We sell presses to small print shops that put vinyl, transfer film and sublimation prints on shirts and flat blanks. We need a bench-top swing-away heat press, hand operated, whose lower platen also pulls out toward the operator for loading.

1. Working face 400 x 500 mm, the size our customers' transfers are cut for.
2. Face temperature adjustable up to 210 °C.
3. It runs from a 230 V socket through a standard 10 A appliance cord (IEC C13 connector). It needs an over-temperature trip independent of the control, and earthed metal wherever a loose mains lead could touch.
4. Clamping force of at least 4 kN, even enough to bond a full-size print into its corners. It must survive being set to 7 kN, with small work up to 40 mm off centre.
5. Work from a single film up to 45 mm thick, adjusted by hand without tools.
6. Closing takes at most 150 N at the working force. The press then stays shut unattended.
7. When opened over thin work, at least 8 mm of air under the hot face, at any pressure setting.
8. It times each pressing from closing and signals the end.
9. The head swings at least 120 degrees; the lower platen pulls out at least 160 mm.
10. About 50 pressings a working day for ten years, one in ten at the hardest setting.
11. With everything home it fits a bench space 900 mm deep and 600 mm wide, under a shelf at 700 mm, whatever the operator is doing with the controls.
12. It stands unbolted with the head fully swung, on a bench up to 10 degrees out of level, and can be bolted down.
13. At most 55 kg, so that two people can lift it.
14. 2,000 a year, for the middle of the market: cost matters, but not before service life.

We are a sheet-metal and machining works. Assembly is by hand at benches, and dedicated tooling must earn its keep at this volume.

The designer's answer:

**What the press has to hold**

The brief's 4 kN is 20 kPa over 0.2 m². I design for 5 kN in normal use and 8 kN as the worst setting, up to 50 mm off centre. The frame is an open C, so this force bends spine, column and arm.

**Where the column stands**

1. One column stands behind the short side, 386 mm from the platen's centre. Standing beside the long side, it could come 50 mm closer and cut the bending by 13%. The press would then be about 336 + 46 + 208 = 590 mm wide before any handle, against 600 allowed.

2. The column is S355 tube, 82 mm outside and 62 mm inside. At 8 kN, 50 mm off centre, it carries 8,000 x 436 = 3.49 million Nmm. Over 36,400 mm³ that is 96 MPa at the foot. Even if the 74 mm neck took the whole moment, it would see 173 MPa, against a yield of 355, before the notch effect of the keyway, which lies on the compressed side.

3. The spine under the deck is 150 x 50 x 4 mm S355 tube. The column passes through both walls and is welded at both. The seats are bevelled 3 mm, so that the welds go through the wall instead of hanging on an outside fillet alone.

4. The arm is a folded 5 mm S355 channel, 102 mm deep at the column and 45 mm at the nose, following the bending moment.

**Closing with one pull**

5. An eccentric drives the heater down. A screw of 1.75 mm pitch would need nine turns for each 16 mm stroke. A toggle with two 50 mm links needs 100 mm of height in line and puts the load through three plain pins. The eccentric takes 60 mm from shaft to pad and meets the pad through a ball bearing, 100 mm outside.

6. The throw is 10 mm, starting 36 degrees above level: 10 x (1 + sin 36°) = 15.9 mm of travel. The lever turns 130 degrees and stops 4 degrees past dead centre. There the clamping force holds a keyed dog against its pin, and the press stays shut.

7. I estimate that 5 kN takes 4.3 mm of give in cushion and frame, plus 0.8 mm of play. The hardest point is about 30 degrees before dead centre: 3.4 kN x 5 mm = 17 Nm. Over the 281 mm lever that is 61 N, or about 80 N with friction.

8. Four springs lift the heater: 226 N open, against its weight of 104 N. They also hold the lever open.

**Keeping the heater square**

9. Four 12 mm posts guide the heater, each in two bronze bushes. With 8 kN placed 50 mm off centre, each post bends under 400 / 4 = 100 Nm. Over 166 mm³ that is 601 MPa, so they are 42CrMo4, yielding at 750 MPa or more when quenched and tempered. They are pressed into the pressure plate at full diameter, because a threaded stud there would be the weakest section.

**Thin film and thick blanks**

10. The knob's M12 screw raises the whole arm, 27 mm down and 28 mm up. Adjusting at the heater would lengthen the posts by 55 mm and push their nuts through the shroud's roof.

11. The locked gap runs from 6.8 mm past touching to 48.2 mm. Bare platens need 5.1 mm of squeeze for 5 kN, which leaves 1.7 mm. Work 45 mm thick needs a locked gap of 39.9 mm, well inside the range.

12. The sleeve turns and slides on the column with 0.15 mm of clearance. One dog-point screw in the column's neck ends the height travel both ways. The same dog meets a key that ends the swing at 125 degrees.

**A drawer that can be pressed on**

13. Two ball slides rated at 20 kg cannot take 8 kN. The drawer therefore rests on two acetal anvils, and the slides only guide it and hold it down. Their inner rails float 0.8 mm on shoulder screws, so the anvils alone set the height. At home the hollow pedestal's 4.5 mm rim crosses each anvil on about 340 mm²: 8,000 / (2 x 340) = 12 MPa, before the drawer's 2 mm sheet spreads it. With the load 50 mm to one side, that anvil takes 8,000 x 113 / 126 = 7.2 kN, or 21 MPa; acetal yields at about 65.

14. The lower platen is a ribbed A356 casting with an 8 mm silicone sponge cushion. The sponge evens out the pressure and keeps the heat in the work.

**Heat and mains**

15. The heater is A356 cast round an 8 mm tubular element in eight legs, 48 mm apart. At 1,800 W it draws 7.8 A. Steatite spacers and a 10 mm glass-fibre mat separate it from cover and arm.

16. A hand-reset cut-out at 260 °C sits in the heater's live lead. Arm, platen and cover each have an earth point. A washer on the heater trips a microswitch at the end of the stroke, which starts the timer.

**How the pieces are made at 2,000 a year**

- Base, drawer, arm, levers, guards, plates and earth strips: laser cut, folded where needed. Bends share one inner radius per sheet, and holes near them are drilled afterwards.
- Column, sleeve, cap, screw and posts: turned. The sleeve is honed after welding, since welding distorts the bore.
- Platens: gravity die cast, with drafted ribs and machining stock on faces and seats. The element hangs in the die by its own wires.
- Heater cover: drawn from 1 mm aluminium sheet, then pierced.
- Shroud: injection moulded in flame-retardant ABS, with slides for the side openings.
- Knob and handgrip: compression moulded in phenolic.
- Bought: slides, bearings, bushes, element, controller, relay, switch, inlet, feet and fasteners.

**Assembly at the bench**

1. Weld column, spine, foot bars, base, flange and stop post; coat; fit the feet.
2. Fit anvils and slides, then the drawer with platen and cushion.
3. Fit key, column nut, pressure screw and thrust bearing.
4. Weld sleeve, cap, stop bar, arm, swing bar and guards; hone and coat.
5. Fit guide block with its earth strip, eccentric, shaft, dog and levers.
6. Build the heater, wiring it before its cover goes on, and hang it on its posts and springs.
7. Lower the head onto the column; fit retaining nut, earth strip, stop screw and home screw.
8. Wire up; fit shroud, knob and grip; line up the platens; test earth, insulation and pressure.

**Check against the brief**

1. Face: met, 400 x 500 mm.
2. Temperature: designed for 232 °C; to be tested.
3. Supply and safety: current met at 7.8 A, cut-out and earth points provided; insulation and earth to be tested. Shaft, levers and height screw cannot rely on oiled bearings for their earth, and the screw makes 31 turns over its height range, which would wind up a lead. A sprung bronze strip therefore rubs on the shaft, and another on the washer clamped to the screw. Strips, guide block and far lever sit on bare metal, masked when the parts are coated. These contacts need checking first.
4. Force: 5 kN by calculation, posts sized for 8 kN at 50 mm; to be tested. I estimate 30 kPa in the middle and 16 kPa at the very corners, so corner bonding needs a trial, and the platens stiffer ribs if it fails.
5. Thickness: met by geometry, from bare platens to 45 mm.
6. Lever: about 80 N at 5 kN, to be tested; locks 4 degrees past dead centre.
7. Air: 9.1 mm by geometry at the lowest setting. Play in sleeve and posts can take about 1 mm of that at the front edge, which leaves almost no margin. The lower end of the column's neck must therefore rise by 1 mm, out of the 1.7 mm of squeeze to spare; to be tested.
8. Timing: provided; to be tested.
9. Travel: met, 125 degrees and 210 mm.
10. Life: to be tested. The brief's duty is about 125,000 pressings. I estimate at least 150,000 at the weakest place, the seam ends between arm floor and sleeve. Always at 8 kN it would be only about 50,000.
11. Space: met, 774 mm deep with the lever down, 537 mm wide, and 627 mm high as the lever passes upright at the highest setting.
12. Standing: I estimate the centre of mass at least 114 mm inside the line of the feet at every swing angle, good for about 30 degrees; to be tested. With 145 degrees of swing, and feet 36 mm behind the column and 212 mm to each side, about 65 N on the swung heater's far corner would tip it, and a leaning hand can push that hard. The swing therefore ends at 125 degrees, and the feet stand 75 mm behind the column and 250 mm to each side. On a bench 10 degrees out of level the corner, about 210 mm up, leans out from 458 to 495 mm behind the feet, and it then takes 534 x 89 / 495 = 96 N to tip it backward, and about as much sideways; on a level bench about 140 N. A heavier push still tips it. That hazard stays open: the rear feet must move further out, for which the bench space leaves 126 mm in depth and 31 mm on each side, or the buyer be asked whether the press may always be bolted down. At that point one rear foot carries about 580 N, 183 mm out from the spine: 106 Nm over 320 mm³ is 332 MPa, so the foot bars are S355, yielding at 355 MPa. On a level bench that foot could carry up to 534 + 140 = 674 N, or 385 MPa, so the bars must grow from 8 to 10 mm. The rubber feet in the model are sold for 40 kg, or 392 N; before release they must be changed for a harder grade that carries 70 kg. With the feet off, their M8 holes in the foot bars take bench bolts.
13. Mass: not yet shown, 54.4 kg by calculation against 55. A 3 mm base would add 2.5 kg, a steel heater cover 1.4 kg, 2 mm guards 0.2 kg, and a front foot bar 100 mm wide, to balance the swung head, 2.3 kg: 60.8 kg in all. The base is therefore 2 mm, the guards 1.5 mm, the cover aluminium and both foot bars 30 mm wide. Only 0.6 kg is left to spare, and paint, weld metal and wiring, which are not in the sum, will take much of it, so the first presses are to be weighed. The thicker foot bars add 0.5 kg, so the base needs larger openings to make up for it.
14. Cost: not costed. Whether the dies and moulds for platens, cover, shroud, knob and handgrip pay at 2,000 a year has to be worked out before they are ordered.

Both swing stops are steel on steel without a buffer. The key will bed in a little, and a hard slam means resetting the home screw. That won't do for ten years of daily swings: both stops need a buffer, which isn't in the model yet.

design.py (build123d, millimetres) builds the pieces and their assembly, and ends with product, the parts list, where each made piece names the folder of its shop programs. Part 1 of 3:

FILE: design.py
"""Swing-away heat press with a pull-out lower platen. The column stands on x = y = 0, the operator at +x."""

from functools import cache
from math import cos, radians, sin, tan

from build123d import *


ON = (Align.CENTER, Align.CENTER, Align.MIN)
UNDER = (Align.CENTER, Align.CENTER, Align.MAX)
CORNER = (Align.MIN, Align.MIN)
CLEAR = {3: 3.4, 4: 4.5, 5: 5.5, 6: 6.6, 8: 9, 16: 17.5}  # clearance holes, ISO 273
PITCH = {3: 0.5, 4: 0.7, 5: 0.8, 6: 1, 8: 1.25, 10: 1.5, 12: 1.75, 16: 2}  # ISO 261
RUN, BUSH_OVER = 0.05, 0.04  # play of a shaft in its bush; a sintered bush is sold this much over its seat
BOLT_THREAD, END_THREAD, NUT_THREAD, PAD_THREAD, SWITCH_THREAD = 18, 16, 12, 10.5, 8  # depths of blind threads

# Working face, and the lines that everything else is set from
PLATEN_L, PLATEN_W, HEATER_R, LOWER_R = 500, 400, 6, 3
PRESS_X = 386  # column to the middle of the platens
SHAFT_Z = 304
DRAWER_OUT = 190

# Frame
FOOT_D, FOOT_H, FOOT_XS, FOOT_Y = 30, 15, (-75, 542), 250  # far enough out for a hand leaning on the swung head
FOOT_BAR_W, FOOT_BAR_T = 30, 8  # bars that carry the feet
SPINE_W, SPINE_H, SPINE_T, SPINE_R, SPINE_X = 150, 50, 4, 8, (-78, 565)  # tube under the deck
SPINE_BEVEL = 3  # both mouths of the column's seat are bevelled, so that its welds go through the wall
SPINE_Z = FOOT_H + FOOT_BAR_T
SPINE_TOP = SPINE_Z + SPINE_H
BASE_T, BASE_R, DECK_TOP, DECK_X, DECK_Y = 2, 3, 90, (-68, 584), 170
OPENING_X, OPENING_W, OPENING_R = 281, 190, 50
SKIRT_ANGLE, SKIRT_L, SKIRT_FLARE = 28, 106, 16
VENT_W, VENT_S, VENT_X, VENT_PITCH, VENTS = 7, (30, 80), 255, 49.5, 7
HOOK_X, HOOK_END = (-28, 213), 86
LIP_H, EAR_H, EAR_L, EAR_FLARE, EAR_RAMP = 11, 19, 106, 12, 16
LIP_Y = DECK_Y + SKIRT_L * cos(radians(SKIRT_ANGLE)) + BASE_R

# Column and sleeve
COLUMN_D, COLUMN_BORE, COLUMN_FOOT_TOP, COLUMN_TOP = 82, 62, 140, 319
SLEEVE_D, SLEEVE_BORE, SLEEVE_Z, SLEEVE_TOP, CAP_T = 92, 81, 169, 382, 12
JOURNAL_D, CAP_D, COLUMN_SEAT = SLEEVE_BORE - 0.15, SLEEVE_BORE - 0.1, COLUMN_D + 0.3
RING_D, RING_H, RING_R, RING_NECK = 108, 10, 4, 86
SLEEVE_LEAD, NIPPLE_Z = (1, 2), 238  # the bore's lead-in, and a grease nipple on the far side
HEIGHT, SWING = (-27, 28), 125  # for work from 0 to 50 thick: at its lowest the head locks 6.8 past touching
STOP_BAR_T, STOP_BAR_W, STOP_BAR_Z = 12, 25, (129, 277)
STOP_SCREW_M, STOP_SCREW_L, STOP_SCREW_DOG, STOP_SCREW_Z = 16, 25, (12, 8.2), 262  # ISO 4028; its dog runs in the column's neck
NECK_D = 74
NECK_Z = (STOP_SCREW_Z + HEIGHT[0] - STOP_SCREW_DOG[0] / 2, STOP_SCREW_Z + HEIGHT[1] + STOP_SCREW_DOG[0] / 2)
NECK_KEY, NECK_KEYWAY, NECK_KEY_SUNK = (63, 8, 7), 7.97, 4  # DIN 6885 A; it ends the swing
NECK_KEY_ANGLE = SWING + 15.25  # the stop screw's dog touches the key so many degrees ahead of its middle
POST_T, POST_X, POST_Y, HOME_L = 12, (44, 58), -22, 30
HOME_Z = STOP_BAR_Z[0] + HEIGHT[1] + 3
POST_TOP = HOME_Z + 8
NUT_D, NUT_FLANGE, NUT_SPIGOT, NUT_PCD, NUT_SCREW = 80, 7, 17, 71, 16
SCREW_M, SCREW_TIP, SCREW_COLLAR, SCREW_JOURNAL, SCREW_FLATS, SCREW_END = 12, 273, (28, 6), 15, 10, 13.5
CAP_HOLE = SCREW_JOURNAL + 1  # the screw floats in the cap, so that the sleeve takes all the bending
THRUST = (15, 28, 9)  # bearing 51102
KNOB_D, KNOB_T, KNOB_HUB, KNOB_H, KNOB_Z, KNOB_SEAT, KNOB_LOBES = 61, 14, 30, 32, 411, 24, 7
FLATS_Z = KNOB_Z - 1
CAP_Z = SLEEVE_TOP - CAP_T
COLLAR_TOP = CAP_Z - THRUST[2]
JOURNAL_TOP = SLEEVE_TOP + 0.2

# Arm, and the drive in it
ARM_T, ARM_R, ARM_Z, ARM_L, ARM_NOTCH, ARM_LAP = 5, 8, 278, 500, 27, 8
ARM_TOP = [(ARM_L, 45), (88, 84), (25, 102), (-ARM_LAP, 102)]  # the walls' upper edge, as (x, height)
ARM_Y = SLEEVE_D / 2 + ARM_T
FLOOR_Z = ARM_Z + ARM_T
THROW, OPEN_ANGLE, LEVER_SWING = 10, 36, 130  # the eccentric locks 4 degrees past dead centre, with the grip level with the shaft
STROKE = THROW * (sin(radians(OPEN_ANGLE)) + 1)
BEARING = (65, 100, 18)  # 6013
BLOCK, WINDOW = (176, 76, 40), (126, 26, 8)  # guide block, and the bearing's window in it
BLOCK_SCREWS = [(x, y) for x in (-34, 34) for y in (-27, 27)]
SHAFT_BUSH, POST_BUSH = (20, 26, 25), (12, 18, 20)  # ISO 2795
ECCENTRIC_W, ECCENTRIC_RIM = WINDOW[1] - 0.4, 72
BEARING_SEAT, SUPPORT_RING = BEARING[0] + 0.012, (65.2, 85, 3.5)  # seat k5; the ring, DIN 988, holds the bearing against the rim
SHAFT_D, SHAFT_FLATS = SHAFT_BUSH[0], 14
EARTH_STRIP, EARTH_STRIP_HOLE = (14, 10, 0.3, 7), 9  # length, width, thickness and height of the sprung strips that earth shaft and height screw
EARTH_STRIP_AT = ((SHAFT_D - RUN) / 2, 24 / 2)  # they rub on the shaft, and on the rim of the screw's retaining washer
KEY, DOG_KEY, KEY_SUNK, KEY_HUB = (25, 6, 6), (14, 6, 6), 3.5, 2.8  # DIN 6885 B
CLIP_T, CLIP_GROOVE = 1.2, (19, 1.3)  # DIN 471
DOG_T, DOG_HUB, DOG_L, DOG_ARM, STOP_PIN_D, STOP_PIN_AT = 15, 22, 40, 14, 12, 32
DOG_Y, STOP_PIN_L = ARM_Y + 0.3, ARM_T + DOG_T + 1
CLIP_YS = (-DOG_Y - CLIP_T, DOG_Y + DOG_T + 0.1)
LEVER_T, LEVER_Y, LEVER_HUB, LEVER_END, LEVER_TIP, LEVER_ARCS = 6, 91, 26, 14, (-179, 217), (400, 280)
LEVER_SLOT, LEVER_SLOT_ARCS = (((-25, 13), 8), ((-98, 76), 3)), (280, 280)
SHAFT_FLAT_L = LEVER_T - 0.3
SHAFT_L = 2 * LEVER_Y + SHAFT_FLAT_L
GRIP_ROD_D, GRIP_D = 16, 26  # rod and foam sleeve between the levers
GRIP_BORE, GRIP_L = GRIP_ROD_D - 0.5, 2 * LEVER_Y - 2
SWING_BAR_T, SWING_BAR_ROOT, SWING_BAR_END, SWING_BAR_ARCS = 6, ((208, 10), 25), ((470, -240), 18), (700, 700)
HANDGRIP_D, HANDGRIP_FOOT, HANDGRIP_H, HANDGRIP_TAPER, HANDGRIP_SEAT = 25, 20, 80, 36, 71

# Pressure plate and heater: the heights follow from the open eccentric
PAD, PAD_SCREWS = (92, 40, 19.8), [(-30, 0), (30, 0)]
PLATE, PLATE_TAB = (150, 120, 12), (124, 44)
PLATE_SCREWS = [(x, y) for x in (-55, 55) for y in (-48, 48)]
GUIDES = [(x, y) for x in (-61, 61) for y in (-25, 25)]
GUIDE_D = POST_BUSH[0] - 0.08  # each post runs in two bushes, one above the other
GUIDE_HOLE, GUIDE_L, GUIDE_STUD = 14, 143, 14
GUIDE_BORE, GUIDE_SINK, GUIDE_HEAD = 12, 15, 14  # the posts are pressed into the plate from below, up to their sunk heads
GUIDE_SEAT = GUIDE_BORE + 0.03  # r6 in H7
TIMER_PIN_X, TIMER_PIN_D, TIMER_PIN_L = -106, 12, 94
STRIKER_Z = 108.4  # the washer that trips the timer is set on its screw, 3 up or down
PAD_TOP = SHAFT_Z + THROW * sin(radians(OPEN_ANGLE)) - BEARING[1] / 2
PLATE_TOP = PAD_TOP - PAD[2]
PLATE_Z = PLATE_TOP - PLATE[2]
SPRING_D, SPRING_WIRE, SPRING_COILS, SPRING_FREE = 18, 2, 14, 80
SPRING_Z = FLOOR_Z + BLOCK[2]
SPRING_L = PLATE_TOP + GUIDE_L - SPRING_Z
HEATER_T, BOSS_TOP, BOSS_DS, CAST_DRAFT = 14, 37, (22, 18), 3  # over the tube's bead; bosses under the cover
HEATER_WALL, BEAD_W, HEATER_RIB_T, HEATER_RIB_H = 8, (6, 19), (8, 5), (32, 28)  # ribs taper from the middle bosses outward
SPACER = (8.4, 18, 6)  # steatite, keeps the heat from cover and arm
ELEMENT_D, ELEMENT_PITCH, ELEMENT_X, ELEMENT_ENDS, ELEMENT_RISE = 8, 48, 230, -160, 24
HANGER_D, HANGER_TOP, HANGER_XS = 2.5, 22, (-105, 170)  # wires welded on each leg hold it at its depth in the die
CUT_OUT_AT, CUT_OUT_PITCH, SENSOR_AT, HEATER_EARTH, COVER_EARTH = (-170, 96), 24, (-120, 0), (-190, 0), (-125, 25)
RESET_D, RESET_HOLE = 4, 7  # the cut-out's button comes up through the cover, behind the conduit
MAT_T, MAT_R, MAT_SIZE, MAT_WINDOW = 10, 10, (PLATEN_L - 24, PLATEN_W - 48), ((-150, 38), (100, 160))
COVER_T, COVER_OVER, COVER_R, COVER_H, COVER_STEP, COVER_RISE = 1, 7, 16, 39.5, (19, 30), (130, 190)
COVER_FLARE, SCALLOP = 1.5, 20  # the rim's lip, and how far the ledge cuts into the top at the front
FIELD, FIELD_DEEP = (452, 340, 20), 1.5
COVER_SCREWS = [(x, y) for x in (-200, 200) for y in (-160, 160)]
CONDUIT_D, CONDUIT_ARM_X, CONDUIT_COVER_X = 12, 136, -155
CONDUIT_BEND, CONDUIT_FALL = (24, 18), 0.3  # reach and drop of the bend outside each gland, and the slope between the two
CONDUIT_BOW = 20  # slack for the stroke: with the press open, the conduit bows toward the far side
GLAND_M, GLAND_HOLE, GLAND_THREAD, GLAND_FLATS = 16, 16.3, 10, 19  # M16 x 1.5, locked by a nut inside
FACE_Z = PLATE_Z - COVER_T - SPACER[2] - BOSS_TOP
COVER_Z = PLATE_Z + FIELD_DEEP - COVER_H

# Drawer and lower platen
SLIDE_L, SLIDE_W, SLIDE_H, SLIDE_T, SLIDE_TRAVEL, SLIDE_Y = 300, 35, 10, 1.2, 210, 36
FIXED_RAIL_HOLES, DRAWER_RAIL_HOLES = (37, 165, 261), (35, 150, 265)
ANVIL, ANVIL_X, ANVIL_Y = (240, 16, 10.5), 443, 63  # the drawer glides and is pressed on these; the slides guide it and hold it down
ANVIL_SCREWS, DETENT_X, DETENT_SLOT = (-80, 80), -37, (8, 2.8)
SHOULDER, SHOULDER_M = (4, 2), 3  # the drawer's rails float on shoulder screws, so that only the anvils set its height
DRAWER_T, DRAWER_R, DRAWER_X, DRAWER_W, DRAWER_H = 2, 2, (-260, 190), 216, 41
DRAWER_Z = SPINE_TOP + ANVIL[2]
HANDLE_PITCH, HANDLE_D, HANDLE_OUT, HANDLE_DROP = 150, 24, 53, 17
LOWER_TOP, LOWER_EDGE, LOWER_WALL, PEDESTAL_D, FACE_RING = 148, 20, 6, 150, (160, 1.5, 0.3)
CUSHION_T = 8  # the upper part of that edge is the silicone cushion, flush and black like the platen
LOWER_FACE, LOWER_RIM = LOWER_TOP - CUSHION_T, LOWER_EDGE - CUSHION_T
RIM_T, RIB_T, RIB_H, RIB_DRAFT, LOWER_BOSS_D, LOWER_SCREWS = 4.5, 6, 40, 1.5, 18, [(-48, 0), (48, 0)]
RIB_FIELD = (250, 180)  # the ribs keep their full depth so far out
LOWER_H = LOWER_FACE - DRAWER_Z - DRAWER_T

# Shroud: side views as (x, z) from its lowest rim
SHROUD_Z, SHROUD_T, SHROUD_CROWN_Y, SHROUD_DRAFT = 253, 3, 52, 1.5
SHROUD_CROWN = [(-75, -10), (-71, 141), (230, 171.5), (502, 163), (587, 66), (590, -10)]
SHROUD_FLANK = [(-49, -10), (-45, 127), (225, 140), (494, 130), (552, 63), (554, -10)]
SHROUD_RIM, SHROUD_NOTCH = [(82, 0), (93, 47), (403, 44), (432, 20)], 24
PANEL_DEEP = 10
PANEL_RIM = [(0, 164), (98, 78), (506, 67), (580, 65), (580, 190), (0, 190)]
PANEL_FLOOR = [(11, 164), (108, 93), (506, 82), (580, 74), (580, 190), (11, 190)]
SHROUD_SCREWS, STANDOFF_L, KNOB_HOLE = [(121, 60), (479, 44)], 30, 24
SHROUD_Y = ARM_Y + STANDOFF_L + SHROUD_T + 0.15
INLET_AT, INLET_CUT, INLET_RECESS, INLET_PANEL = (-27, 82), (27.5, 47.5), (32.5, 53), 2  # on the far side beside the column: the cord drops 155 behind the heater
GUARD_T, GUARD_Z, GUARD_Y, GUARD_END_Y = 1.5, 304, 78, 49  # two plates close the shroud from below, with 3 of air all round
REAR_GUARD_X, NOSE_GUARD_X, GUARD_GAPS = (-67, -44), (581, 548), ((-15, 15), (-48, 35))  # the gaps pass the shaft, and the dog on the far side
CLIP_XS = (440, 300)  # cable clips under the crown
CONTROLLER, CONTROLLER_CUT, CONTROLLER_DEEP = (92, 76, 2.5), (84, 66), 32  # in the nose
RELAY_X, RELAY_PITCH, ARM_EARTH = 190, 47.6, (90, 20)  # the arm is the relay's heat sink: its seat is masked and takes heat paste
SWITCH_AT, SWITCH_HOLES = (18, 28), [(-11.1, 5.15), (11.1, -5.15)]  # V3 switch on the guide block's rear face


def towards(point, way, x_dir=None):
    """A place whose z axis points that way."""
    return Location(Plane(point, x_dir=x_dir, z_dir=way))


def fold(edge, x0, x1, thickness, radius, angle):
    """A bend that starts on the x axis of plane edge and turns toward its -z, and the plane of the flange after it."""
    section = edge * Pos((x0 + x1) / 2, 0, thickness / 2) * Face.make_rect(x1 - x0, thickness, Plane.XZ)
    axis = Axis(edge.from_local_coords((0, 0, -radius)), -edge.x_dir)
    return Solid.revolve(section, angle, axis), Plane(edge.location * Pos(0, 0, -radius) * Rot(-angle, 0, 0) * Pos(0, 0, radius))


def horn(root, tip, arcs):
    """Two circles (centre, radius) joined by a convex and a concave tangent arc."""
    (a, ra), (b, rb) = (Vector(root[0]), root[1]), (Vector(tip[0]), tip[1])
    span, along = (b - a).length, (b - a).normalized()
    turn = 1 if along.Y > 0 else -1
    sides = []
    for radius, way in zip(arcs, (1, -1)):
        da, db = radius - way * ra, radius - way * rb
        foot = (da**2 - db**2 + span**2) / (2 * span)
        centre = a + along * foot + Vector(along.Y, -along.X) * turn * (da**2 - foot**2) ** 0.5
        sides.append([centre + (p - centre).normalized() * radius for p in (a, (a + b) / 2, b)])
    with BuildSketch() as shape:
        with BuildLine():
            ThreePointArc(*sides[0])
            ThreePointArc(sides[0][2], b + along * rb, sides[1][2])
            ThreePointArc(*sides[1])
            ThreePointArc(sides[1][0], a - along * ra, sides[0][0])
        make_face()
    return shape.sketch


def turned(outline):
    """The solid of revolution of an outline of (diameter, z)."""
    with BuildPart() as solid:
        with BuildSketch(Plane.XZ):
            Polygon(*[(d / 2, z) for d, z in outline], align=None)
        revolve()
    return solid.part


def rod(diameter, length, bore=0, edge=0.5):
    """A plain round piece, standing on z = 0, its outer edges broken."""
    with BuildPart() as piece:
        Cylinder(diameter / 2, length, align=ON)
        if edge:
            chamfer(piece.edges().filter_by(GeomType.CIRCLE), edge)
        if bore:
            Cylinder(bore / 2, length, align=ON, mode=Mode.SUBTRACT)
    return piece.part


def tapped(m, depth):
    """A blind thread down from each current location, with its tap drill three pitches deeper."""
    core, end = m - PITCH[m], depth + 3 * PITCH[m]
    add(turned([(0, 0), (0, -end - 0.3 * core), (core, -end), (core, -depth), (m, -depth), (m, 0)]), mode=Mode.SUBTRACT)


# Frame


def deck_outline():
    with BuildSketch() as deck:
        with Locations((DECK_X[0], -DECK_Y)):
            Rectangle(DECK_X[1] - DECK_X[0], 2 * DECK_Y, align=CORNER)
        with Locations((OPENING_X, -OPENING_W / 2)):
            RectangleRounded(PLATEN_L, OPENING_W, OPENING_R, align=CORNER, mode=Mode.SUBTRACT)
        Circle(COLUMN_SEAT / 2, mode=Mode.SUBTRACT)
    return deck.sketch


def skirt_outline():
    slant = SKIRT_FLARE / SKIRT_L
    with BuildSketch() as skirt:
        Polygon((DECK_X[0], 0), (DECK_X[1], 0), (DECK_X[1] + SKIRT_FLARE, SKIRT_L), (DECK_X[0] - SKIRT_FLARE, SKIRT_L), align=None)
        top, low = VENT_S
        for x in (VENT_X + k * VENT_PITCH for k in range(VENTS)):
            SlotCenterPoint((x + slant * (low - top) / 2, (top + low) / 2), (x, top), VENT_W, mode=Mode.SUBTRACT)
        half, (x0, x1) = VENT_W / 2, HOOK_X
        edges = [[(x1, top + w), (x0 + w, top + w), (x0 + w - slant * (HOOK_END - top - w), HOOK_END)] for w in (-half, half)]
        with BuildSketch(mode=Mode.SUBTRACT) as hook:
            Polygon(*edges[0], *edges[1][::-1], align=None)
            fillet(hook.vertices(), 1.5)
    return skirt.sketch


def lip_outline():
    x0, x1 = DECK_X[0] - SKIRT_FLARE, DECK_X[1] + SKIRT_FLARE
    ear = [(0, 0), (-EAR_FLARE, EAR_H), (EAR_L, EAR_H), (EAR_L + EAR_RAMP, LIP_H)]
    with BuildSketch() as lip:
        Polygon(*[(x1 - x, s) for x, s in ear], *[(x0 + x, s) for x, s in ear[::-1]], align=None)
        fillet(lip.vertices().filter_by_position(Axis.Y, LIP_H - 1, EAR_H + 1), 4)
    return lip.sketch


def make_base():
    upper, skirt = fold(Plane((0, DECK_Y, 0)), *DECK_X, BASE_T, BASE_R, SKIRT_ANGLE)
    knee = Plane(skirt.location * Pos(0, SKIRT_L))
    lower, lip = fold(knee, DECK_X[0] - SKIRT_FLARE, DECK_X[1] + SKIRT_FLARE, BASE_T, BASE_R, 90 - SKIRT_ANGLE)
    with BuildPart() as base:
        add([upper, lower])
        for plane, outline in ((skirt, skirt_outline()), (lip, lip_outline())):
            extrude(plane * outline, BASE_T, plane.z_dir)
        mirror(about=Plane.XZ)
        extrude(deck_outline(), BASE_T)
    return base.part


RAIL_SCREWS = [(SPINE_X[1] - x, y) for x in FIXED_RAIL_HOLES for y in (-SLIDE_Y, SLIDE_Y)]
ANVIL_HOLES = [(ANVIL_X + x, y) for x in ANVIL_SCREWS for y in (-ANVIL_Y, ANVIL_Y)]
DETENTS = [(ANVIL_X + DETENT_X, y) for y in (-ANVIL_Y, ANVIL_Y)]


def make_spine():
    with BuildPart() as spine:
        with BuildSketch(Plane.YZ.offset(SPINE_X[0])):
            with Locations((0, -SPINE_H / 2)):
                RectangleRounded(SPINE_W, SPINE_H, SPINE_R)
                RectangleRounded(SPINE_W - 2 * SPINE_T, SPINE_H - 2 * SPINE_T, SPINE_R - SPINE_T, mode=Mode.SUBTRACT)
        extrude(amount=SPINE_X[1] - SPINE_X[0])
        with Locations((0, 0, 0), towards((0, 0, -SPINE_H), (0, 0, -1))):
            CounterSinkHole(COLUMN_SEAT / 2, COLUMN_SEAT / 2 + SPINE_BEVEL, SPINE_H / 2, counter_sink_angle=90)
        with Locations(*RAIL_SCREWS, *ANVIL_HOLES):
            Hole(4 / 2, SPINE_T + 1)
        with Locations(*DETENTS):
            Hole(CLEAR[6] / 2, SPINE_T + 1)
    return spine.part


def make_foot_bar():
    with BuildPart() as bar:
        Box(FOOT_BAR_W, 2 * LIP_Y, FOOT_BAR_T, align=ON)
        with Locations((0, -FOOT_Y), (0, FOOT_Y)):
            Hole(8 / 2)
    return bar.part

def column_outline():
    """From the top face down the outside."""
    return [(JOURNAL_D - 2, COLUMN_TOP), (JOURNAL_D, COLUMN_TOP - 1), (JOURNAL_D, NECK_Z[1]), (NECK_D, NECK_Z[1]), (NECK_D, NECK_Z[0]), (JOURNAL_D, NECK_Z[0]), (JOURNAL_D, COLUMN_FOOT_TOP), (COLUMN_D, COLUMN_FOOT_TOP), (COLUMN_D, SPINE_Z)]


NUT_HOLES = [(NUT_PCD / 2 * cos(radians(a)), NUT_PCD / 2 * sin(radians(a))) for a in range(30, 360, 60)]
NECK_KEY_SEAT = Rot(0, 0, NECK_KEY_ANGLE) * towards((NECK_D / 2 - NECK_KEY_SUNK, 0, sum(NECK_Z) / 2), (1, 0, 0), (0, 0, 1))


def make_column():
    """Its origin lies on the floor."""
    with BuildPart() as column:
        add(turned([(COLUMN_BORE, SPINE_Z), (COLUMN_BORE, COLUMN_TOP), *column_outline()]))
        with BuildSketch(NECK_KEY_SEAT):
            SlotOverall(NECK_KEY[0], NECK_KEYWAY)
        extrude(amount=NECK_KEY[2], mode=Mode.SUBTRACT)
        with Locations(*[(x, y, COLUMN_TOP) for x, y in NUT_HOLES]):
            tapped(5, NUT_THREAD)
    return column.part


def make_foot_flange():
    with BuildPart() as ring:
        Cylinder(RING_D / 2, RING_H, align=ON)
        fillet(ring.edges().sort_by(Axis.Z)[-1], RING_R)
        Cylinder(RING_NECK / 2, COLUMN_FOOT_TOP - DECK_TOP, align=ON)
        Hole(COLUMN_SEAT / 2)
    return ring.part

def make_stop_post():
    """Stands on the deck, steps over the foot flange and is welded up its neck."""
    step, neck = (((d / 2) ** 2 - POST_Y**2) ** 0.5 + 0.3 for d in (RING_D, RING_NECK))
    top, shoulder = POST_TOP - DECK_TOP, COLUMN_FOOT_TOP - DECK_TOP
    with BuildPart() as post:
        with BuildSketch():
            Polygon((step, 0), (POST_X[1], 0), (POST_X[1], top), (POST_X[0], top), (POST_X[0], shoulder), (neck, shoulder), (neck, RING_H), (step, RING_H), align=None)
        extrude(amount=POST_T)
        with Locations((sum(POST_X) / 2, HOME_Z - DECK_TOP)):
            Hole(6 / 2)
    return post.part


def column_nut_outline():
    spigot = COLUMN_BORE - 2  # free in the tube's raw bore: the screws place the nut
    return [(spigot - 2, -NUT_SPIGOT), (spigot, 1 - NUT_SPIGOT), (spigot, 0), (NUT_D, 0)]


def make_column_nut():
    with BuildPart() as nut:
        add(turned([(SCREW_M, -NUT_SPIGOT), *column_nut_outline(), (NUT_D, NUT_FLANGE), (SCREW_M, NUT_FLANGE)]))
        with Locations(*[(x, y, NUT_FLANGE) for x, y in NUT_HOLES]):
            Hole(CLEAR[5] / 2, NUT_FLANGE)
    return nut.part


# Drawer


def drawer_top_outline():
    """The flat top, up to the bends; its origin lies under the platen's middle."""
    inset = DRAWER_T + DRAWER_R
    with BuildSketch() as top:
        with Locations((DRAWER_X[0], inset - DRAWER_W / 2)):
            Rectangle(DRAWER_X[1] - DRAWER_X[0] - inset, DRAWER_W - 2 * inset, align=CORNER)
        with Locations(*LOWER_SCREWS):
            Circle(CLEAR[8] / 2, mode=Mode.SUBTRACT)
        with Locations(*[(x - PRESS_X, y) for x, y in DETENTS]):
            SlotOverall(*DETENT_SLOT, rotation=90, mode=Mode.SUBTRACT)  # the detent balls drop in at home
    return top.sketch


def drawer_flanges():
    """Each flange's bend line (as a plane), its reach along that line, and its outline."""
    inset = DRAWER_T + DRAWER_R
    side, front, drop = DRAWER_W / 2 - inset, DRAWER_X[1] - inset, DRAWER_H - inset
    flanges = []
    for edge, x0, x1 in ((Plane((0, side, 0)), DRAWER_X[0], front), (Plane((0, -side, 0), (-1, 0, 0)), -front, -DRAWER_X[0]), (Plane((front, 0, 0), (0, -1, 0)), -side, side)):
        with BuildSketch() as flange:
            with Locations((x0, 0)):
                Rectangle(x1 - x0, drop, align=CORNER)
            fillet(flange.vertices().group_by(Axis.Y)[-1], 2)
            if edge.origin.X:
                with Locations((-HANDLE_PITCH / 2, HANDLE_DROP), (HANDLE_PITCH / 2, HANDLE_DROP)):
                    Circle(CLEAR[8] / 2, mode=Mode.SUBTRACT)
        flanges.append((edge, x0, x1, flange.sketch))
    return flanges


DRAWER_RAIL_SCREWS = [(SPINE_X[1] - PRESS_X - x, y) for x in DRAWER_RAIL_HOLES for y in (-SLIDE_Y, SLIDE_Y)]


def make_drawer():
    with BuildPart() as drawer:
        extrude(drawer_top_outline(), DRAWER_T)
        with Locations(*DRAWER_RAIL_SCREWS):
            Hole(SHOULDER_M / 2)
        for edge, x0, x1, outline in drawer_flanges():
            bend, plane = fold(edge, x0, x1, DRAWER_T, DRAWER_R, 90)
            add(bend)
            extrude(plane * outline, DRAWER_T, plane.z_dir)
    return drawer.part


def make_anvil():
    with BuildPart() as anvil:
        Box(*ANVIL, align=ON)
        with Locations(*[(x, 0, ANVIL[2]) for x in ANVIL_SCREWS]):
            CounterSinkHole(CLEAR[4] / 2, 10 / 2, counter_sink_angle=90)
        with Locations((DETENT_X, 0)):
            Hole(6 / 2)
    return anvil.part


@cache
def lower_platen_casting(stock=0):
    """Face down on z = 0, with stock on the face and on the pedestal's seat. Pockets leave the rim, ribs and bosses."""
    top, lean = LOWER_H + 2, tan(radians(RIB_DRAFT))
    with BuildPart() as pockets:
        with BuildSketch(Plane.XY.offset(top)) as cells:
            Rectangle(PLATEN_L - 2 * RIM_T, PLATEN_W - 2 * RIM_T)
            Circle(PEDESTAL_D / 2 + 1, mode=Mode.SUBTRACT)
            for end in ((0, PLATEN_W), (PLATEN_L, PLATEN_W), (PLATEN_L, -PLATEN_W)):
                SlotCenterPoint((0, 0), end, RIB_T, mode=Mode.SUBTRACT)
            Circle(PEDESTAL_D / 2 - RIM_T)
            Rectangle(PLATEN_L, RIB_T, mode=Mode.SUBTRACT)
            with Locations(*LOWER_SCREWS):
                Circle(LOWER_BOSS_D / 2, mode=Mode.SUBTRACT)
            fillet(cells.vertices(), 6)
        extrude(amount=LOWER_WALL - top, taper=RIB_DRAFT)
        fillet(pockets.edges().group_by(Axis.Z)[0], 3)
    with BuildPart() as casting:
        with BuildSketch(Plane.XY.offset(-stock)):
            RectangleRounded(PLATEN_L + 2 * stock * lean, PLATEN_W + 2 * stock * lean, LOWER_R + stock * lean)
        extrude(amount=LOWER_RIM + stock, taper=RIB_DRAFT)
        for z, size in ((LOWER_RIM, (PLATEN_L - 30, PLATEN_W - 24)), (RIB_H, RIB_FIELD)):
            with BuildSketch(Plane.XY.offset(z)):
                Rectangle(*size)
        loft(ruled=True)
        Cone(PEDESTAL_D / 2 + LOWER_H * lean, PEDESTAL_D / 2 - stock * lean, LOWER_H + stock, align=ON)
        add(pockets.part, mode=Mode.SUBTRACT)
    return casting.part


def make_lower_platen():
    with BuildPart() as platen:
        add(lower_platen_casting())
        with Locations(*[(x, y, LOWER_H) for x, y in LOWER_SCREWS]):
            tapped(8, BOLT_THREAD)
    return platen.part


def make_cushion():
    """Evens out the pressure and keeps the heat in the work, which is centred on its ring."""
    d, wide, deep = FACE_RING
    with BuildPart() as cushion:
        with BuildSketch():
            RectangleRounded(PLATEN_L, PLATEN_W, LOWER_R)
        extrude(amount=CUSHION_T)
        with Locations((0, 0, CUSHION_T - deep)):
            add(rod(d + wide, deep, d - wide, 0), mode=Mode.SUBTRACT)
    return cushion.part


# Head


def make_sleeve():
    with BuildPart() as sleeve:
        add(rod(SLEEVE_D, SLEEVE_TOP - SLEEVE_Z, SLEEVE_BORE))
        Cone(SLEEVE_BORE / 2 + SLEEVE_LEAD[0], SLEEVE_BORE / 2, SLEEVE_LEAD[1], align=ON, mode=Mode.SUBTRACT)
        with Locations(towards((0, SLEEVE_D / 2, NIPPLE_Z - SLEEVE_Z), (0, 1, 0))):
            Hole(6 / 2, 10)
        with Locations(towards((SLEEVE_D / 2, 0, STOP_SCREW_Z - SLEEVE_Z), (1, 0, 0))):
            Hole(CLEAR[STOP_SCREW_M] / 2, 10)
    return sleeve.part


def make_sleeve_cap():
    with BuildPart() as cap:
        add(rod(CAP_D, CAP_T, CAP_HOLE, 1))
        with Locations((EARTH_STRIP_AT[1] + EARTH_STRIP_HOLE, 0)):
            Hole(4 / 2)
    return cap.part


def make_earth_strip():
    """Its foot lies on z = 0; its leaf stands on x = 0 and rubs there. Drawn as sprung in place."""
    long, wide, thick, high = EARTH_STRIP
    with BuildPart() as strip:
        with BuildSketch(Plane.XZ) as section:
            Polygon((0, 0), (long, 0), (long, thick), (thick, thick), (thick, high), (0, high), align=None)
            fillet(section.vertices().sort_by_distance((thick, thick))[0], 0.5)
            fillet(section.vertices().sort_by_distance((0, 0))[0], 0.5 + thick)
        extrude(amount=wide / 2, both=True)
        with Locations((EARTH_STRIP_HOLE, 0)):
            Hole(CLEAR[4] / 2)
    return strip.part


def make_stop_bar():
    with BuildPart() as bar:
        Box(STOP_BAR_T, STOP_BAR_W, STOP_BAR_Z[1] - STOP_BAR_Z[0], align=(Align.MIN, Align.CENTER, Align.MIN))
        with Locations(towards((STOP_BAR_T, 0, STOP_SCREW_Z - STOP_BAR_Z[0]), (1, 0, 0))):
            Hole(STOP_SCREW_M / 2)
    return bar.part


def pressure_screw_outline():
    """From the top down: M10 for the cap nut, M12 for the knob's seat nut and the retaining nut, journal, collar, lead screw."""
    seat, under = KNOB_Z + KNOB_SEAT - 3, COLLAR_TOP - SCREW_COLLAR[1]
    top, journal = seat + SCREW_END, SCREW_JOURNAL - 0.02
    return [
        (8, top), (10, top - 1), (10, seat + 3), (7.8, seat + 3), (7.8, seat),
        (10, seat), (12, seat - 1), (12, JOURNAL_TOP + 3), (9.6, JOURNAL_TOP + 3), (9.6, JOURNAL_TOP),
        (journal, JOURNAL_TOP), (journal, COLLAR_TOP), (SCREW_COLLAR[0], COLLAR_TOP), (SCREW_COLLAR[0], under),
        (9.6, under), (9.6, under - 4), (SCREW_M, under - 4), (SCREW_M, SCREW_TIP + 1.5), (SCREW_M - 3, SCREW_TIP),
    ]


def make_pressure_screw():
    """Its origin lies on the floor."""
    outline = pressure_screw_outline()
    with BuildPart() as screw:
        add(turned([(0, outline[0][1]), *outline, (0, SCREW_TIP)]))
        with Locations(*[(0, side * (SCREW_FLATS / 2 + 2), FLATS_Z) for side in (-1, 1)]):
            Box(12, 4, KNOB_SEAT + SCREW_END, align=ON, mode=Mode.SUBTRACT)
    return screw.part


def make_knob():
    with BuildPart() as knob:
        for z, draft in ((KNOB_H - KNOB_T, 0), (KNOB_H, 0.35)):
            with BuildSketch(Plane.XY.offset(z)) as star:
                Circle(KNOB_D / 2 - draft)
                with PolarLocations(KNOB_D / 2 + 1, KNOB_LOBES):
                    Circle(8.5 + draft, mode=Mode.SUBTRACT)
                fillet(star.vertices(), 3 - draft)
        loft(ruled=True)
        fillet(knob.edges().group_by(Axis.Z)[-1], 1.5)
        Cone(KNOB_HUB / 2 - 0.5, KNOB_HUB / 2, KNOB_H - KNOB_T, align=ON)
        with Locations((0, 0, KNOB_SEAT)):
            Cone(12.5, 13, KNOB_H - KNOB_SEAT, align=ON, mode=Mode.SUBTRACT)  # well for the cap nut
        with BuildSketch():
            Circle(12.2 / 2)
            Rectangle(KNOB_HUB, SCREW_FLATS + 0.2, mode=Mode.INTERSECT)
        extrude(amount=KNOB_SEAT, taper=-0.5, mode=Mode.SUBTRACT)
    return knob.part


RELAY_SCREWS = [(RELAY_X + side * RELAY_PITCH / 2, 0) for side in (-1, 1)]
ARM_FLAT_Y = SLEEVE_D / 2 - ARM_R
ARM_FLOOR_HOLES = [((PRESS_X + x, y), d) for places, d in ((GUIDES, GUIDE_HOLE), (BLOCK_SCREWS, CLEAR[8])) for x, y in places]
STANDOFFS = [(x, SHROUD_Z + z) for x, z in SHROUD_SCREWS]


def arm_floor_outline():
    with BuildSketch() as floor:
        with Locations((ARM_NOTCH, -ARM_FLAT_Y)):
            Rectangle(ARM_L - ARM_NOTCH, 2 * ARM_FLAT_Y, align=CORNER)
        Circle(SLEEVE_D / 2 + 0.2, mode=Mode.SUBTRACT)
        with Locations((PRESS_X, 0)):
            RectangleRounded(*WINDOW, mode=Mode.SUBTRACT)
            with Locations((TIMER_PIN_X, 0)):
                Circle(GUIDE_HOLE / 2, mode=Mode.SUBTRACT)
        with Locations((CONDUIT_ARM_X, 0)):
            Circle(GLAND_HOLE / 2, mode=Mode.SUBTRACT)
    return floor.sketch


def arm_wall_outline():
    with BuildSketch() as wall:
        Polygon((-ARM_LAP, 5), (ARM_NOTCH, 5), (ARM_NOTCH, 0), (ARM_L, 0), *[(x, high - ARM_T - ARM_R) for x, high in ARM_TOP], align=None)
        fillet(wall.vertices().filter_by(lambda v: v.Y > 1), 4)
    return wall.sketch


def make_arm():
    """Its origin lies on the column's axis, level with the floor of the channel."""
    bend, wall = fold(Plane((0, -ARM_FLAT_Y, 0), (1, 0, 0), (0, 0, -1)), ARM_NOTCH, ARM_L, ARM_T, ARM_R, 90)
    with BuildPart() as arm:
        add(bend)
        extrude(wall * arm_wall_outline(), ARM_T, wall.z_dir)
        mirror(about=Plane.XZ)
        extrude(arm_floor_outline(), -ARM_T)
        with Locations(*RELAY_SCREWS, ARM_EARTH):
            Hole(4 / 2)
        for at, d in ARM_FLOOR_HOLES:
            with Locations(at):
                Hole(d / 2)
        with Locations(towards((PRESS_X, ARM_Y, SHAFT_Z - FLOOR_Z), (0, 1, 0))):
            Hole(SHAFT_D / 2 + 0.5)
        with Locations(towards((PRESS_X - STOP_PIN_AT, ARM_Y, SHAFT_Z - FLOOR_Z), (0, 1, 0))):
            Hole(STOP_PIN_D / 2, 2 * ARM_T)
        with Locations(*[towards((x, ARM_Y, z - FLOOR_Z), (0, 1, 0)) for x, z in STANDOFFS]):
            Hole(5 / 2)
    return arm.part


def guard_outline(end, flank, side):
    """The shroud's inside, from its rear (side 0) or its nose (side 1) to the shaft. Its origin lies on the column's axis."""
    near, far = (PRESS_X + gap[side] for gap in GUARD_GAPS)
    with BuildSketch() as outline:
        Polygon((end, -GUARD_END_Y), (flank, -GUARD_Y), (near, -GUARD_Y), (near, 0), (far, 0), (far, GUARD_Y), (flank, GUARD_Y), (end, GUARD_END_Y), align=None)
        fillet(outline.vertices().filter_by(lambda v: abs(v.Y) > 1), 4)
    return outline.face()


def make_rear_guard():
    with BuildPart() as guard:
        with BuildSketch():
            add(guard_outline(*REAR_GUARD_X, 0))
            Circle(SLEEVE_D / 2 + 1, mode=Mode.SUBTRACT)
            with Locations((-ARM_LAP, -ARM_Y - 0.2)):
                Rectangle(ARM_L, 2 * ARM_Y + 0.4, align=CORNER, mode=Mode.SUBTRACT)
        extrude(amount=GUARD_T)
    return guard.part


def make_nose_guard():
    """Its tongue reaches into the channel, up to the guide block."""
    with BuildPart() as guard:
        with BuildSketch():
            add(guard_outline(*NOSE_GUARD_X, 1))
            Rectangle(2 * ARM_L, 2 * ARM_Y + 0.4, mode=Mode.SUBTRACT)
            with Locations((PRESS_X + BLOCK[0] / 2 + 3, 1 + ARM_T - ARM_Y)):
                Rectangle(GUARD_Y, 2 * (ARM_Y - ARM_T - 1), align=CORNER)
        extrude(amount=GUARD_T)
    return guard.part


def make_stop_pin():
    return rod(STOP_PIN_D, STOP_PIN_L, edge=0)


def make_swing_bar():
    """Its origin lies on the column's axis."""
    with BuildPart() as bar:
        with BuildSketch():
            add(horn(SWING_BAR_ROOT, SWING_BAR_END, SWING_BAR_ARCS))
            with Locations(SWING_BAR_END[0]):
                Circle(CLEAR[8] / 2, mode=Mode.SUBTRACT)
        extrude(amount=SWING_BAR_T)
    return bar.part


def make_handgrip():
    with BuildPart() as grip:
        outside = [(HANDGRIP_FOOT, 0), (HANDGRIP_D, HANDGRIP_TAPER), (HANDGRIP_D - 1.5, HANDGRIP_H)]
        add(turned([(8.4, 0), *outside, (14.5, HANDGRIP_H), (14, HANDGRIP_SEAT), (9.8, HANDGRIP_SEAT)]))
        fillet(grip.edges().group_by(Axis.Z)[-1].sort_by(SortBy.RADIUS)[-1], 2)
    return grip.part


SWITCH_SCREWS = [(SWITCH_AT[0] - y, SWITCH_AT[1] + z) for y, z in SWITCH_HOLES]


def make_guide_block():
    with BuildPart() as block:
        Box(*BLOCK, align=ON)
        with BuildSketch():
            RectangleRounded(*WINDOW)
        extrude(amount=BLOCK[2], mode=Mode.SUBTRACT)
        with Locations(*GUIDES):
            Hole(POST_BUSH[1] / 2)
        with Locations(*[towards(p, (0, 0, -1)) for p in BLOCK_SCREWS]):
            tapped(8, BOLT_THREAD)
        with Locations(towards((0, 0, SHAFT_Z - FLOOR_Z), (0, 1, 0))):
            Hole(SHAFT_BUSH[1] / 2)
        with Locations(*[towards((-BLOCK[0] / 2, y, z), (-1, 0, 0)) for y, z in SWITCH_SCREWS]):
            tapped(3, SWITCH_THREAD)
        with Locations(towards((EARTH_STRIP_AT[0] + EARTH_STRIP_HOLE, -BLOCK[1] / 2, SHAFT_Z - FLOOR_Z), (0, -1, 0))):
            tapped(4, 8)
    return block.part


SHAFT_END_Y = SHAFT_L - LEVER_Y  # the far end, where z = 0
CLIP_GROOVES = [SHAFT_END_Y - y - CLIP_T - 0.05 for y in CLIP_YS]
KEYWAY_L = SHAFT_END_Y + KEY[0] / 2 + KEY[1] / 2 + 1


def make_shaft():
    with BuildPart() as shaft:
        Cylinder((SHAFT_D - RUN) / 2, SHAFT_L, align=ON)
        with Locations(*[(0, 0, z) for z in CLIP_GROOVES]):
            add(rod(SHAFT_D + 1, CLIP_GROOVE[1], CLIP_GROOVE[0], 0), mode=Mode.SUBTRACT)
        with BuildSketch(Plane.YZ.offset(SHAFT_D / 2 - KEY_SUNK)):
            SlotOverall(2 * KEYWAY_L, KEY[1], rotation=90)
        extrude(amount=KEY_SUNK, mode=Mode.SUBTRACT)
        with GridLocations(0, SHAFT_FLATS + 4, 1, 2):
            Box(SHAFT_D, 4, SHAFT_FLAT_L, align=ON, mode=Mode.SUBTRACT)
        with Locations(towards((0, 0, 0), (0, 0, -1))):
            tapped(6, END_THREAD)
    return shaft.part


def keyed_bore():
    """A hub's bore for the shaft, its keyway toward +x."""
    with BuildPart() as bore:
        Cylinder(SHAFT_D / 2, SHAFT_L)
        Box(SHAFT_D / 2 + KEY_HUB, KEY[1], SHAFT_L, align=(Align.MIN, Align.CENTER, Align.CENTER))
    return bore.part

def eccentric_outline(seat=BEARING_SEAT):
    half = ECCENTRIC_W / 2
    return [(seat - 1, -half), (seat, 1 - half), (seat, BEARING[2] / 2), (ECCENTRIC_RIM, BEARING[2] / 2), (ECCENTRIC_RIM, half)]


def make_eccentric():
    with BuildPart() as eccentric:
        with Locations((THROW, 0)):
            add(turned([(0, -ECCENTRIC_W / 2), *eccentric_outline(), (0, ECCENTRIC_W / 2)]))
        add(keyed_bore(), mode=Mode.SUBTRACT)
    return eccentric.part


def make_stop_dog():
    """Two arms meet the stop pin, open and locked."""
    with BuildPart() as dog:
        with BuildSketch():
            Circle(DOG_HUB)
            for angle, side in ((0, 1), (LEVER_SWING, -1)):
                with Locations(Rot(0, 0, angle - OPEN_ANGLE) * Pos(-DOG_L / 2, side * (STOP_PIN_D + DOG_ARM) / 2)):
                    RectangleRounded(DOG_L, DOG_ARM, 3)
        extrude(amount=DOG_T)
        add(keyed_bore(), mode=Mode.SUBTRACT)
    return dog.part


def make_near_lever():
    with BuildPart() as lever:
        with BuildSketch():
            add(horn(((0, 0), LEVER_HUB), (LEVER_TIP, LEVER_END), LEVER_ARCS))
            add(horn(*LEVER_SLOT, LEVER_SLOT_ARCS), mode=Mode.SUBTRACT)
            with Locations(LEVER_TIP):
                Circle(CLEAR[6] / 2, mode=Mode.SUBTRACT)
        extrude(amount=LEVER_T)
    return lever.part


def make_far_lever():
    with BuildPart() as lever:
        add(make_near_lever())
        with BuildSketch():  # it sits on the shaft's flats
            Circle((SHAFT_D + 0.3) / 2)
            Rectangle(2 * SHAFT_D, SHAFT_FLATS + 0.3, rotation=OPEN_ANGLE, mode=Mode.INTERSECT)
        extrude(amount=LEVER_T, mode=Mode.SUBTRACT)
    return lever.part


def make_grip_rod():
    with BuildPart() as grip:
        add(rod(GRIP_ROD_D, 2 * LEVER_Y, edge=0))
        with Locations(towards((0, 0, 0), (0, 0, -1)), (0, 0, 2 * LEVER_Y)):
            tapped(6, END_THREAD)
    return grip.part


def make_grip_sleeve():
    return rod(GRIP_D, GRIP_L, GRIP_BORE, 0)


def shroud_side(inset=0):
    """The near side's plane: it leans in by the draft about the line through both screws."""
    rear, front = (Vector(x, -SHROUD_Y, z) for x, z in SHROUD_SCREWS)
    line = towards(rear, (0, -1, 0), front - rear)
    return Plane(line * Rot(-SHROUD_DRAFT, 0, 0) * line.inverse() * Plane.XZ.offset(SHROUD_Y - inset).location)

def shroud_profile(points, corner, inset):
    with BuildSketch() as profile:
        with BuildLine():
            Polyline(*points[3:], *points[:2])
            ThreePointArc(*points[1:4])
        make_face()
        fillet(profile.vertices().sort_by_distance(points[1])[0], corner)
        fillet([profile.vertices().sort_by_distance(p)[0] for p in points[3:5]], 9)
        if inset:
            offset(amount=-inset)
    return profile.sketch


@cache
def shroud_body(wall=0):
    """The outer body, or with wall the room inside it; both run on below the rim."""
    crown = Plane.XZ.offset(SHROUD_CROWN_Y - 0.35 * wall) * shroud_profile(SHROUD_CROWN, 28, wall)
    flank = shroud_side(wall) * shroud_profile(SHROUD_FLANK, 20, 0.45 * wall)
    with BuildPart() as body:
        loft([crown, flank], ruled=True)
        extrude(crown, SHROUD_CROWN_Y - 0.35 * wall, (0, 1, 0))
        fillet([e for e in body.edges() if e.center().Z > 0 and e.center().Y < -1 and abs((e @ 0).Y - (e @ 1).Y) < 10], 6 - wall)
        for outline, deep in ((PANEL_RIM, -0.2), (PANEL_FLOOR, PANEL_DEEP)):
            with BuildSketch(shroud_side(wall + deep)) as panel:
                Polygon(*[(x - wall / 4, z - wall / 4) for x, z in outline], align=None)
                fillet(panel.vertices().sort_by_distance(outline[1])[0], 40)
        loft(ruled=True, mode=Mode.SUBTRACT)
        mirror(about=Plane.XZ)
    return body.part


def below_shroud():
    """All that lies under the rim."""
    top = SHAFT_Z - SHROUD_Z + SHROUD_NOTCH / 2
    with BuildPart() as below:
        with BuildSketch(Plane.XZ) as side:
            Polygon((-150, -60), (660, -60), (660, SHROUD_RIM[-1][1]), *SHROUD_RIM[::-1], (-150, 0), align=None)
            fillet([side.vertices().sort_by_distance(p)[0] for p in SHROUD_RIM], 14)
            with Locations((PRESS_X, SHAFT_Z - SHROUD_Z)):
                Circle(SHROUD_NOTCH / 2)
                Trapezoid(SHROUD_NOTCH + 2, top / 2, 88, align=(Align.CENTER, Align.MAX))
        extrude(amount=150, both=True)
    return below.part


NOSE_TOP, NOSE_KNEE = (Vector(x, 0, z) for x, z in SHROUD_CROWN[3:5])
NOSE = Plane((NOSE_TOP + NOSE_KNEE) / 2, (0, 1, 0), Vector(0, 1, 0).cross(NOSE_TOP - NOSE_KNEE))
INLET_SEAT = Location(shroud_side(SHROUD_T - INLET_PANEL)) * Pos(*INLET_AT)


def shroud_side_cuts():
    """Screw seats in the near wall, and those and the inlet's recess and opening in the far one."""
    with BuildPart() as near:
        with Locations(*[towards((x, 0.2 - SHROUD_Y, z), (0, -1, 0)) for x, z in SHROUD_SCREWS]):
            Cylinder(11 / 2, 20, align=ON)
            Cylinder(CLEAR[6] / 2, 8)  # wide for M5, as the shroud grows when warm
    with BuildPart() as far:
        add(near.part)
        with Locations(towards(INLET_SEAT.position, (0, -1, 0), (1, 0, 0))):
            Box(*INLET_CUT, 10)
        extrude(INLET_SEAT * Face.make_rect(*INLET_RECESS), 40, (0, -1, 0))
    return near.part, far.part.mirror(Plane.XZ)


@cache
def make_shroud():
    with BuildPart() as shroud:
        add(shroud_body())
        add([shroud_body(SHROUD_T), below_shroud(), *shroud_side_cuts()], mode=Mode.SUBTRACT)
        with Locations((0, 0, KNOB_Z - SHROUD_Z)):
            Hole(KNOB_HOLE / 2, 30)
        with Locations(NOSE):
            Box(*CONTROLLER_CUT, 4 * SHROUD_T, mode=Mode.SUBTRACT)
    return shroud.part


# Heater


def make_pressure_plate():
    with BuildPart() as plate:
        with BuildSketch() as outline:
            Rectangle(*PLATE[:2])
            Rectangle(*PLATE_TAB, align=(Align.MAX, Align.CENTER))
            fillet(outline.vertices(), 10)
        extrude(amount=PLATE[2])
        with Locations(*PLATE_SCREWS):
            Hole(CLEAR[8] / 2)
        with Locations(*[towards(p, (0, 0, -1)) for p in GUIDES]):
            CounterSinkHole(GUIDE_BORE / 2, GUIDE_SINK / 2, counter_sink_angle=90)
        with Locations((TIMER_PIN_X, 0)):
            Hole(TIMER_PIN_D / 2)
        with Locations(*[towards(p, (0, 0, -1)) for p in PAD_SCREWS]):
            CounterSinkHole(CLEAR[6] / 2, 14 / 2, counter_sink_angle=90)
    return plate.part


def make_wear_pad():
    with BuildPart() as pad:
        Box(*PAD, align=ON)
        with Locations(*[towards(p, (0, 0, -1)) for p in PAD_SCREWS]):
            tapped(6, PAD_THREAD)
    return pad.part


def make_timer_pin():
    with BuildPart() as pin:
        add(rod(TIMER_PIN_D, TIMER_PIN_L, edge=0))
        with Locations((0, 0, TIMER_PIN_L)):
            tapped(6, END_THREAD)
    return pin.part


def guide_post_outline():
    """From the top down: stud, relief, running length, seat and head. The plate's top is z = 0."""
    top, sink = GUIDE_L + GUIDE_STUD, lambda d: (GUIDE_SINK - d) / 2 - PLATE[2]
    return [
        (6.4, top), (8, top - 0.8), (8, GUIDE_L + 2), (6.2, GUIDE_L + 2), (6.2, GUIDE_L), (GUIDE_D, GUIDE_L), (GUIDE_D, 0),
        (GUIDE_SEAT, 0), (GUIDE_SEAT, sink(GUIDE_SEAT)), (GUIDE_HEAD, sink(GUIDE_HEAD)), (GUIDE_HEAD, sink(GUIDE_HEAD) - 0.3),
    ]


def make_guide_post():
    outline = guide_post_outline()
    return turned([(0, outline[0][1]), *outline, (0, outline[-1][1])])


def make_return_spring():
    return rod(SPRING_D, SPRING_L, SPRING_D - 2 * SPRING_WIRE, 0)


ELEMENT_YS = [(k + 0.5) * ELEMENT_PITCH for k in range(4)]


def element_path(*start):
    """One half of the serpentine, from the points that lead into its first leg."""
    z, r, ys = HEATER_T / 2, ELEMENT_PITCH / 2, ELEMENT_YS
    front, rear = ELEMENT_X - r, 1.5 * ELEMENT_PITCH - ELEMENT_X - r
    with BuildLine() as path:
        FilletPolyline(*start, (front, ys[0], z), radius=1.5 * ELEMENT_D) if start[1:] else Line(*start, (front, ys[0], z))
        for k, (x, way) in enumerate(((front, 1), (rear, -1), (front, 1))):
            ThreePointArc((x, ys[k], z), (x + way * r, ys[k] + r, z), (x, ys[k + 1], z))
        Line((front, ys[1], z), (rear, ys[1], z))
        Line((rear, ys[2], z), (front, ys[2], z))
        FilletPolyline((front, ys[3], z), (-ELEMENT_X, ys[3], z), (-ELEMENT_X, 0, z), radius=r)
    return path.wire()


@cache
def make_element():
    """Eight legs, each on two hangers; both ends rise at the rear, in the heater's coordinates."""
    end = (ELEMENT_ENDS, ELEMENT_YS[0], ELEMENT_RISE)
    with BuildPart() as element:
        with BuildSketch(Plane(end)):
            Circle(ELEMENT_D / 2)
        sweep(path=element_path(end, (*end[:2], HEATER_T / 2)))
        with Locations(end):
            Cylinder(1.5, 8, align=ON)
        with Locations(*[(x, y, HANGER_TOP) for x in HANGER_XS for y in ELEMENT_YS]):
            Cylinder(HANGER_D / 2, HANGER_TOP - HEATER_T / 2, align=UNDER)
        mirror(about=Plane.XZ)
    return element.part


CUT_OUT_SCREWS = [(CUT_OUT_AT[0] + side * CUT_OUT_PITCH / 2, CUT_OUT_AT[1]) for side in (-1, 1)]
HEATER_THREADS = [(PLATE_SCREWS, BOSS_TOP, 8, BOLT_THREAD), (COVER_SCREWS, BOSS_TOP, 6, END_THREAD), (CUT_OUT_SCREWS, HEATER_T, 3, 7), ([SENSOR_AT, HEATER_EARTH], HEATER_T, 4, 8)]


def heater_rib(start, end, sizes):
    """Drafted, with a flared root; it runs from one (thickness, height) to the other."""
    along = Vector(end) - Vector(start)
    with BuildPart() as rib:
        for at, (thick, high) in zip((start, end), sizes):
            top, root = thick / 2, thick / 2 + (high - HEATER_WALL - 2) * tan(radians(CAST_DRAFT))
            side = [(root + 3, HEATER_WALL - 1), (root, HEATER_WALL + 2), (top, high)]
            with BuildSketch(Plane(at, (-along.Y, along.X, 0), along)):
                Polygon(*side, *[(-x, z) for x, z in side[::-1]], align=None)
        loft(ruled=True)
    return rib.part
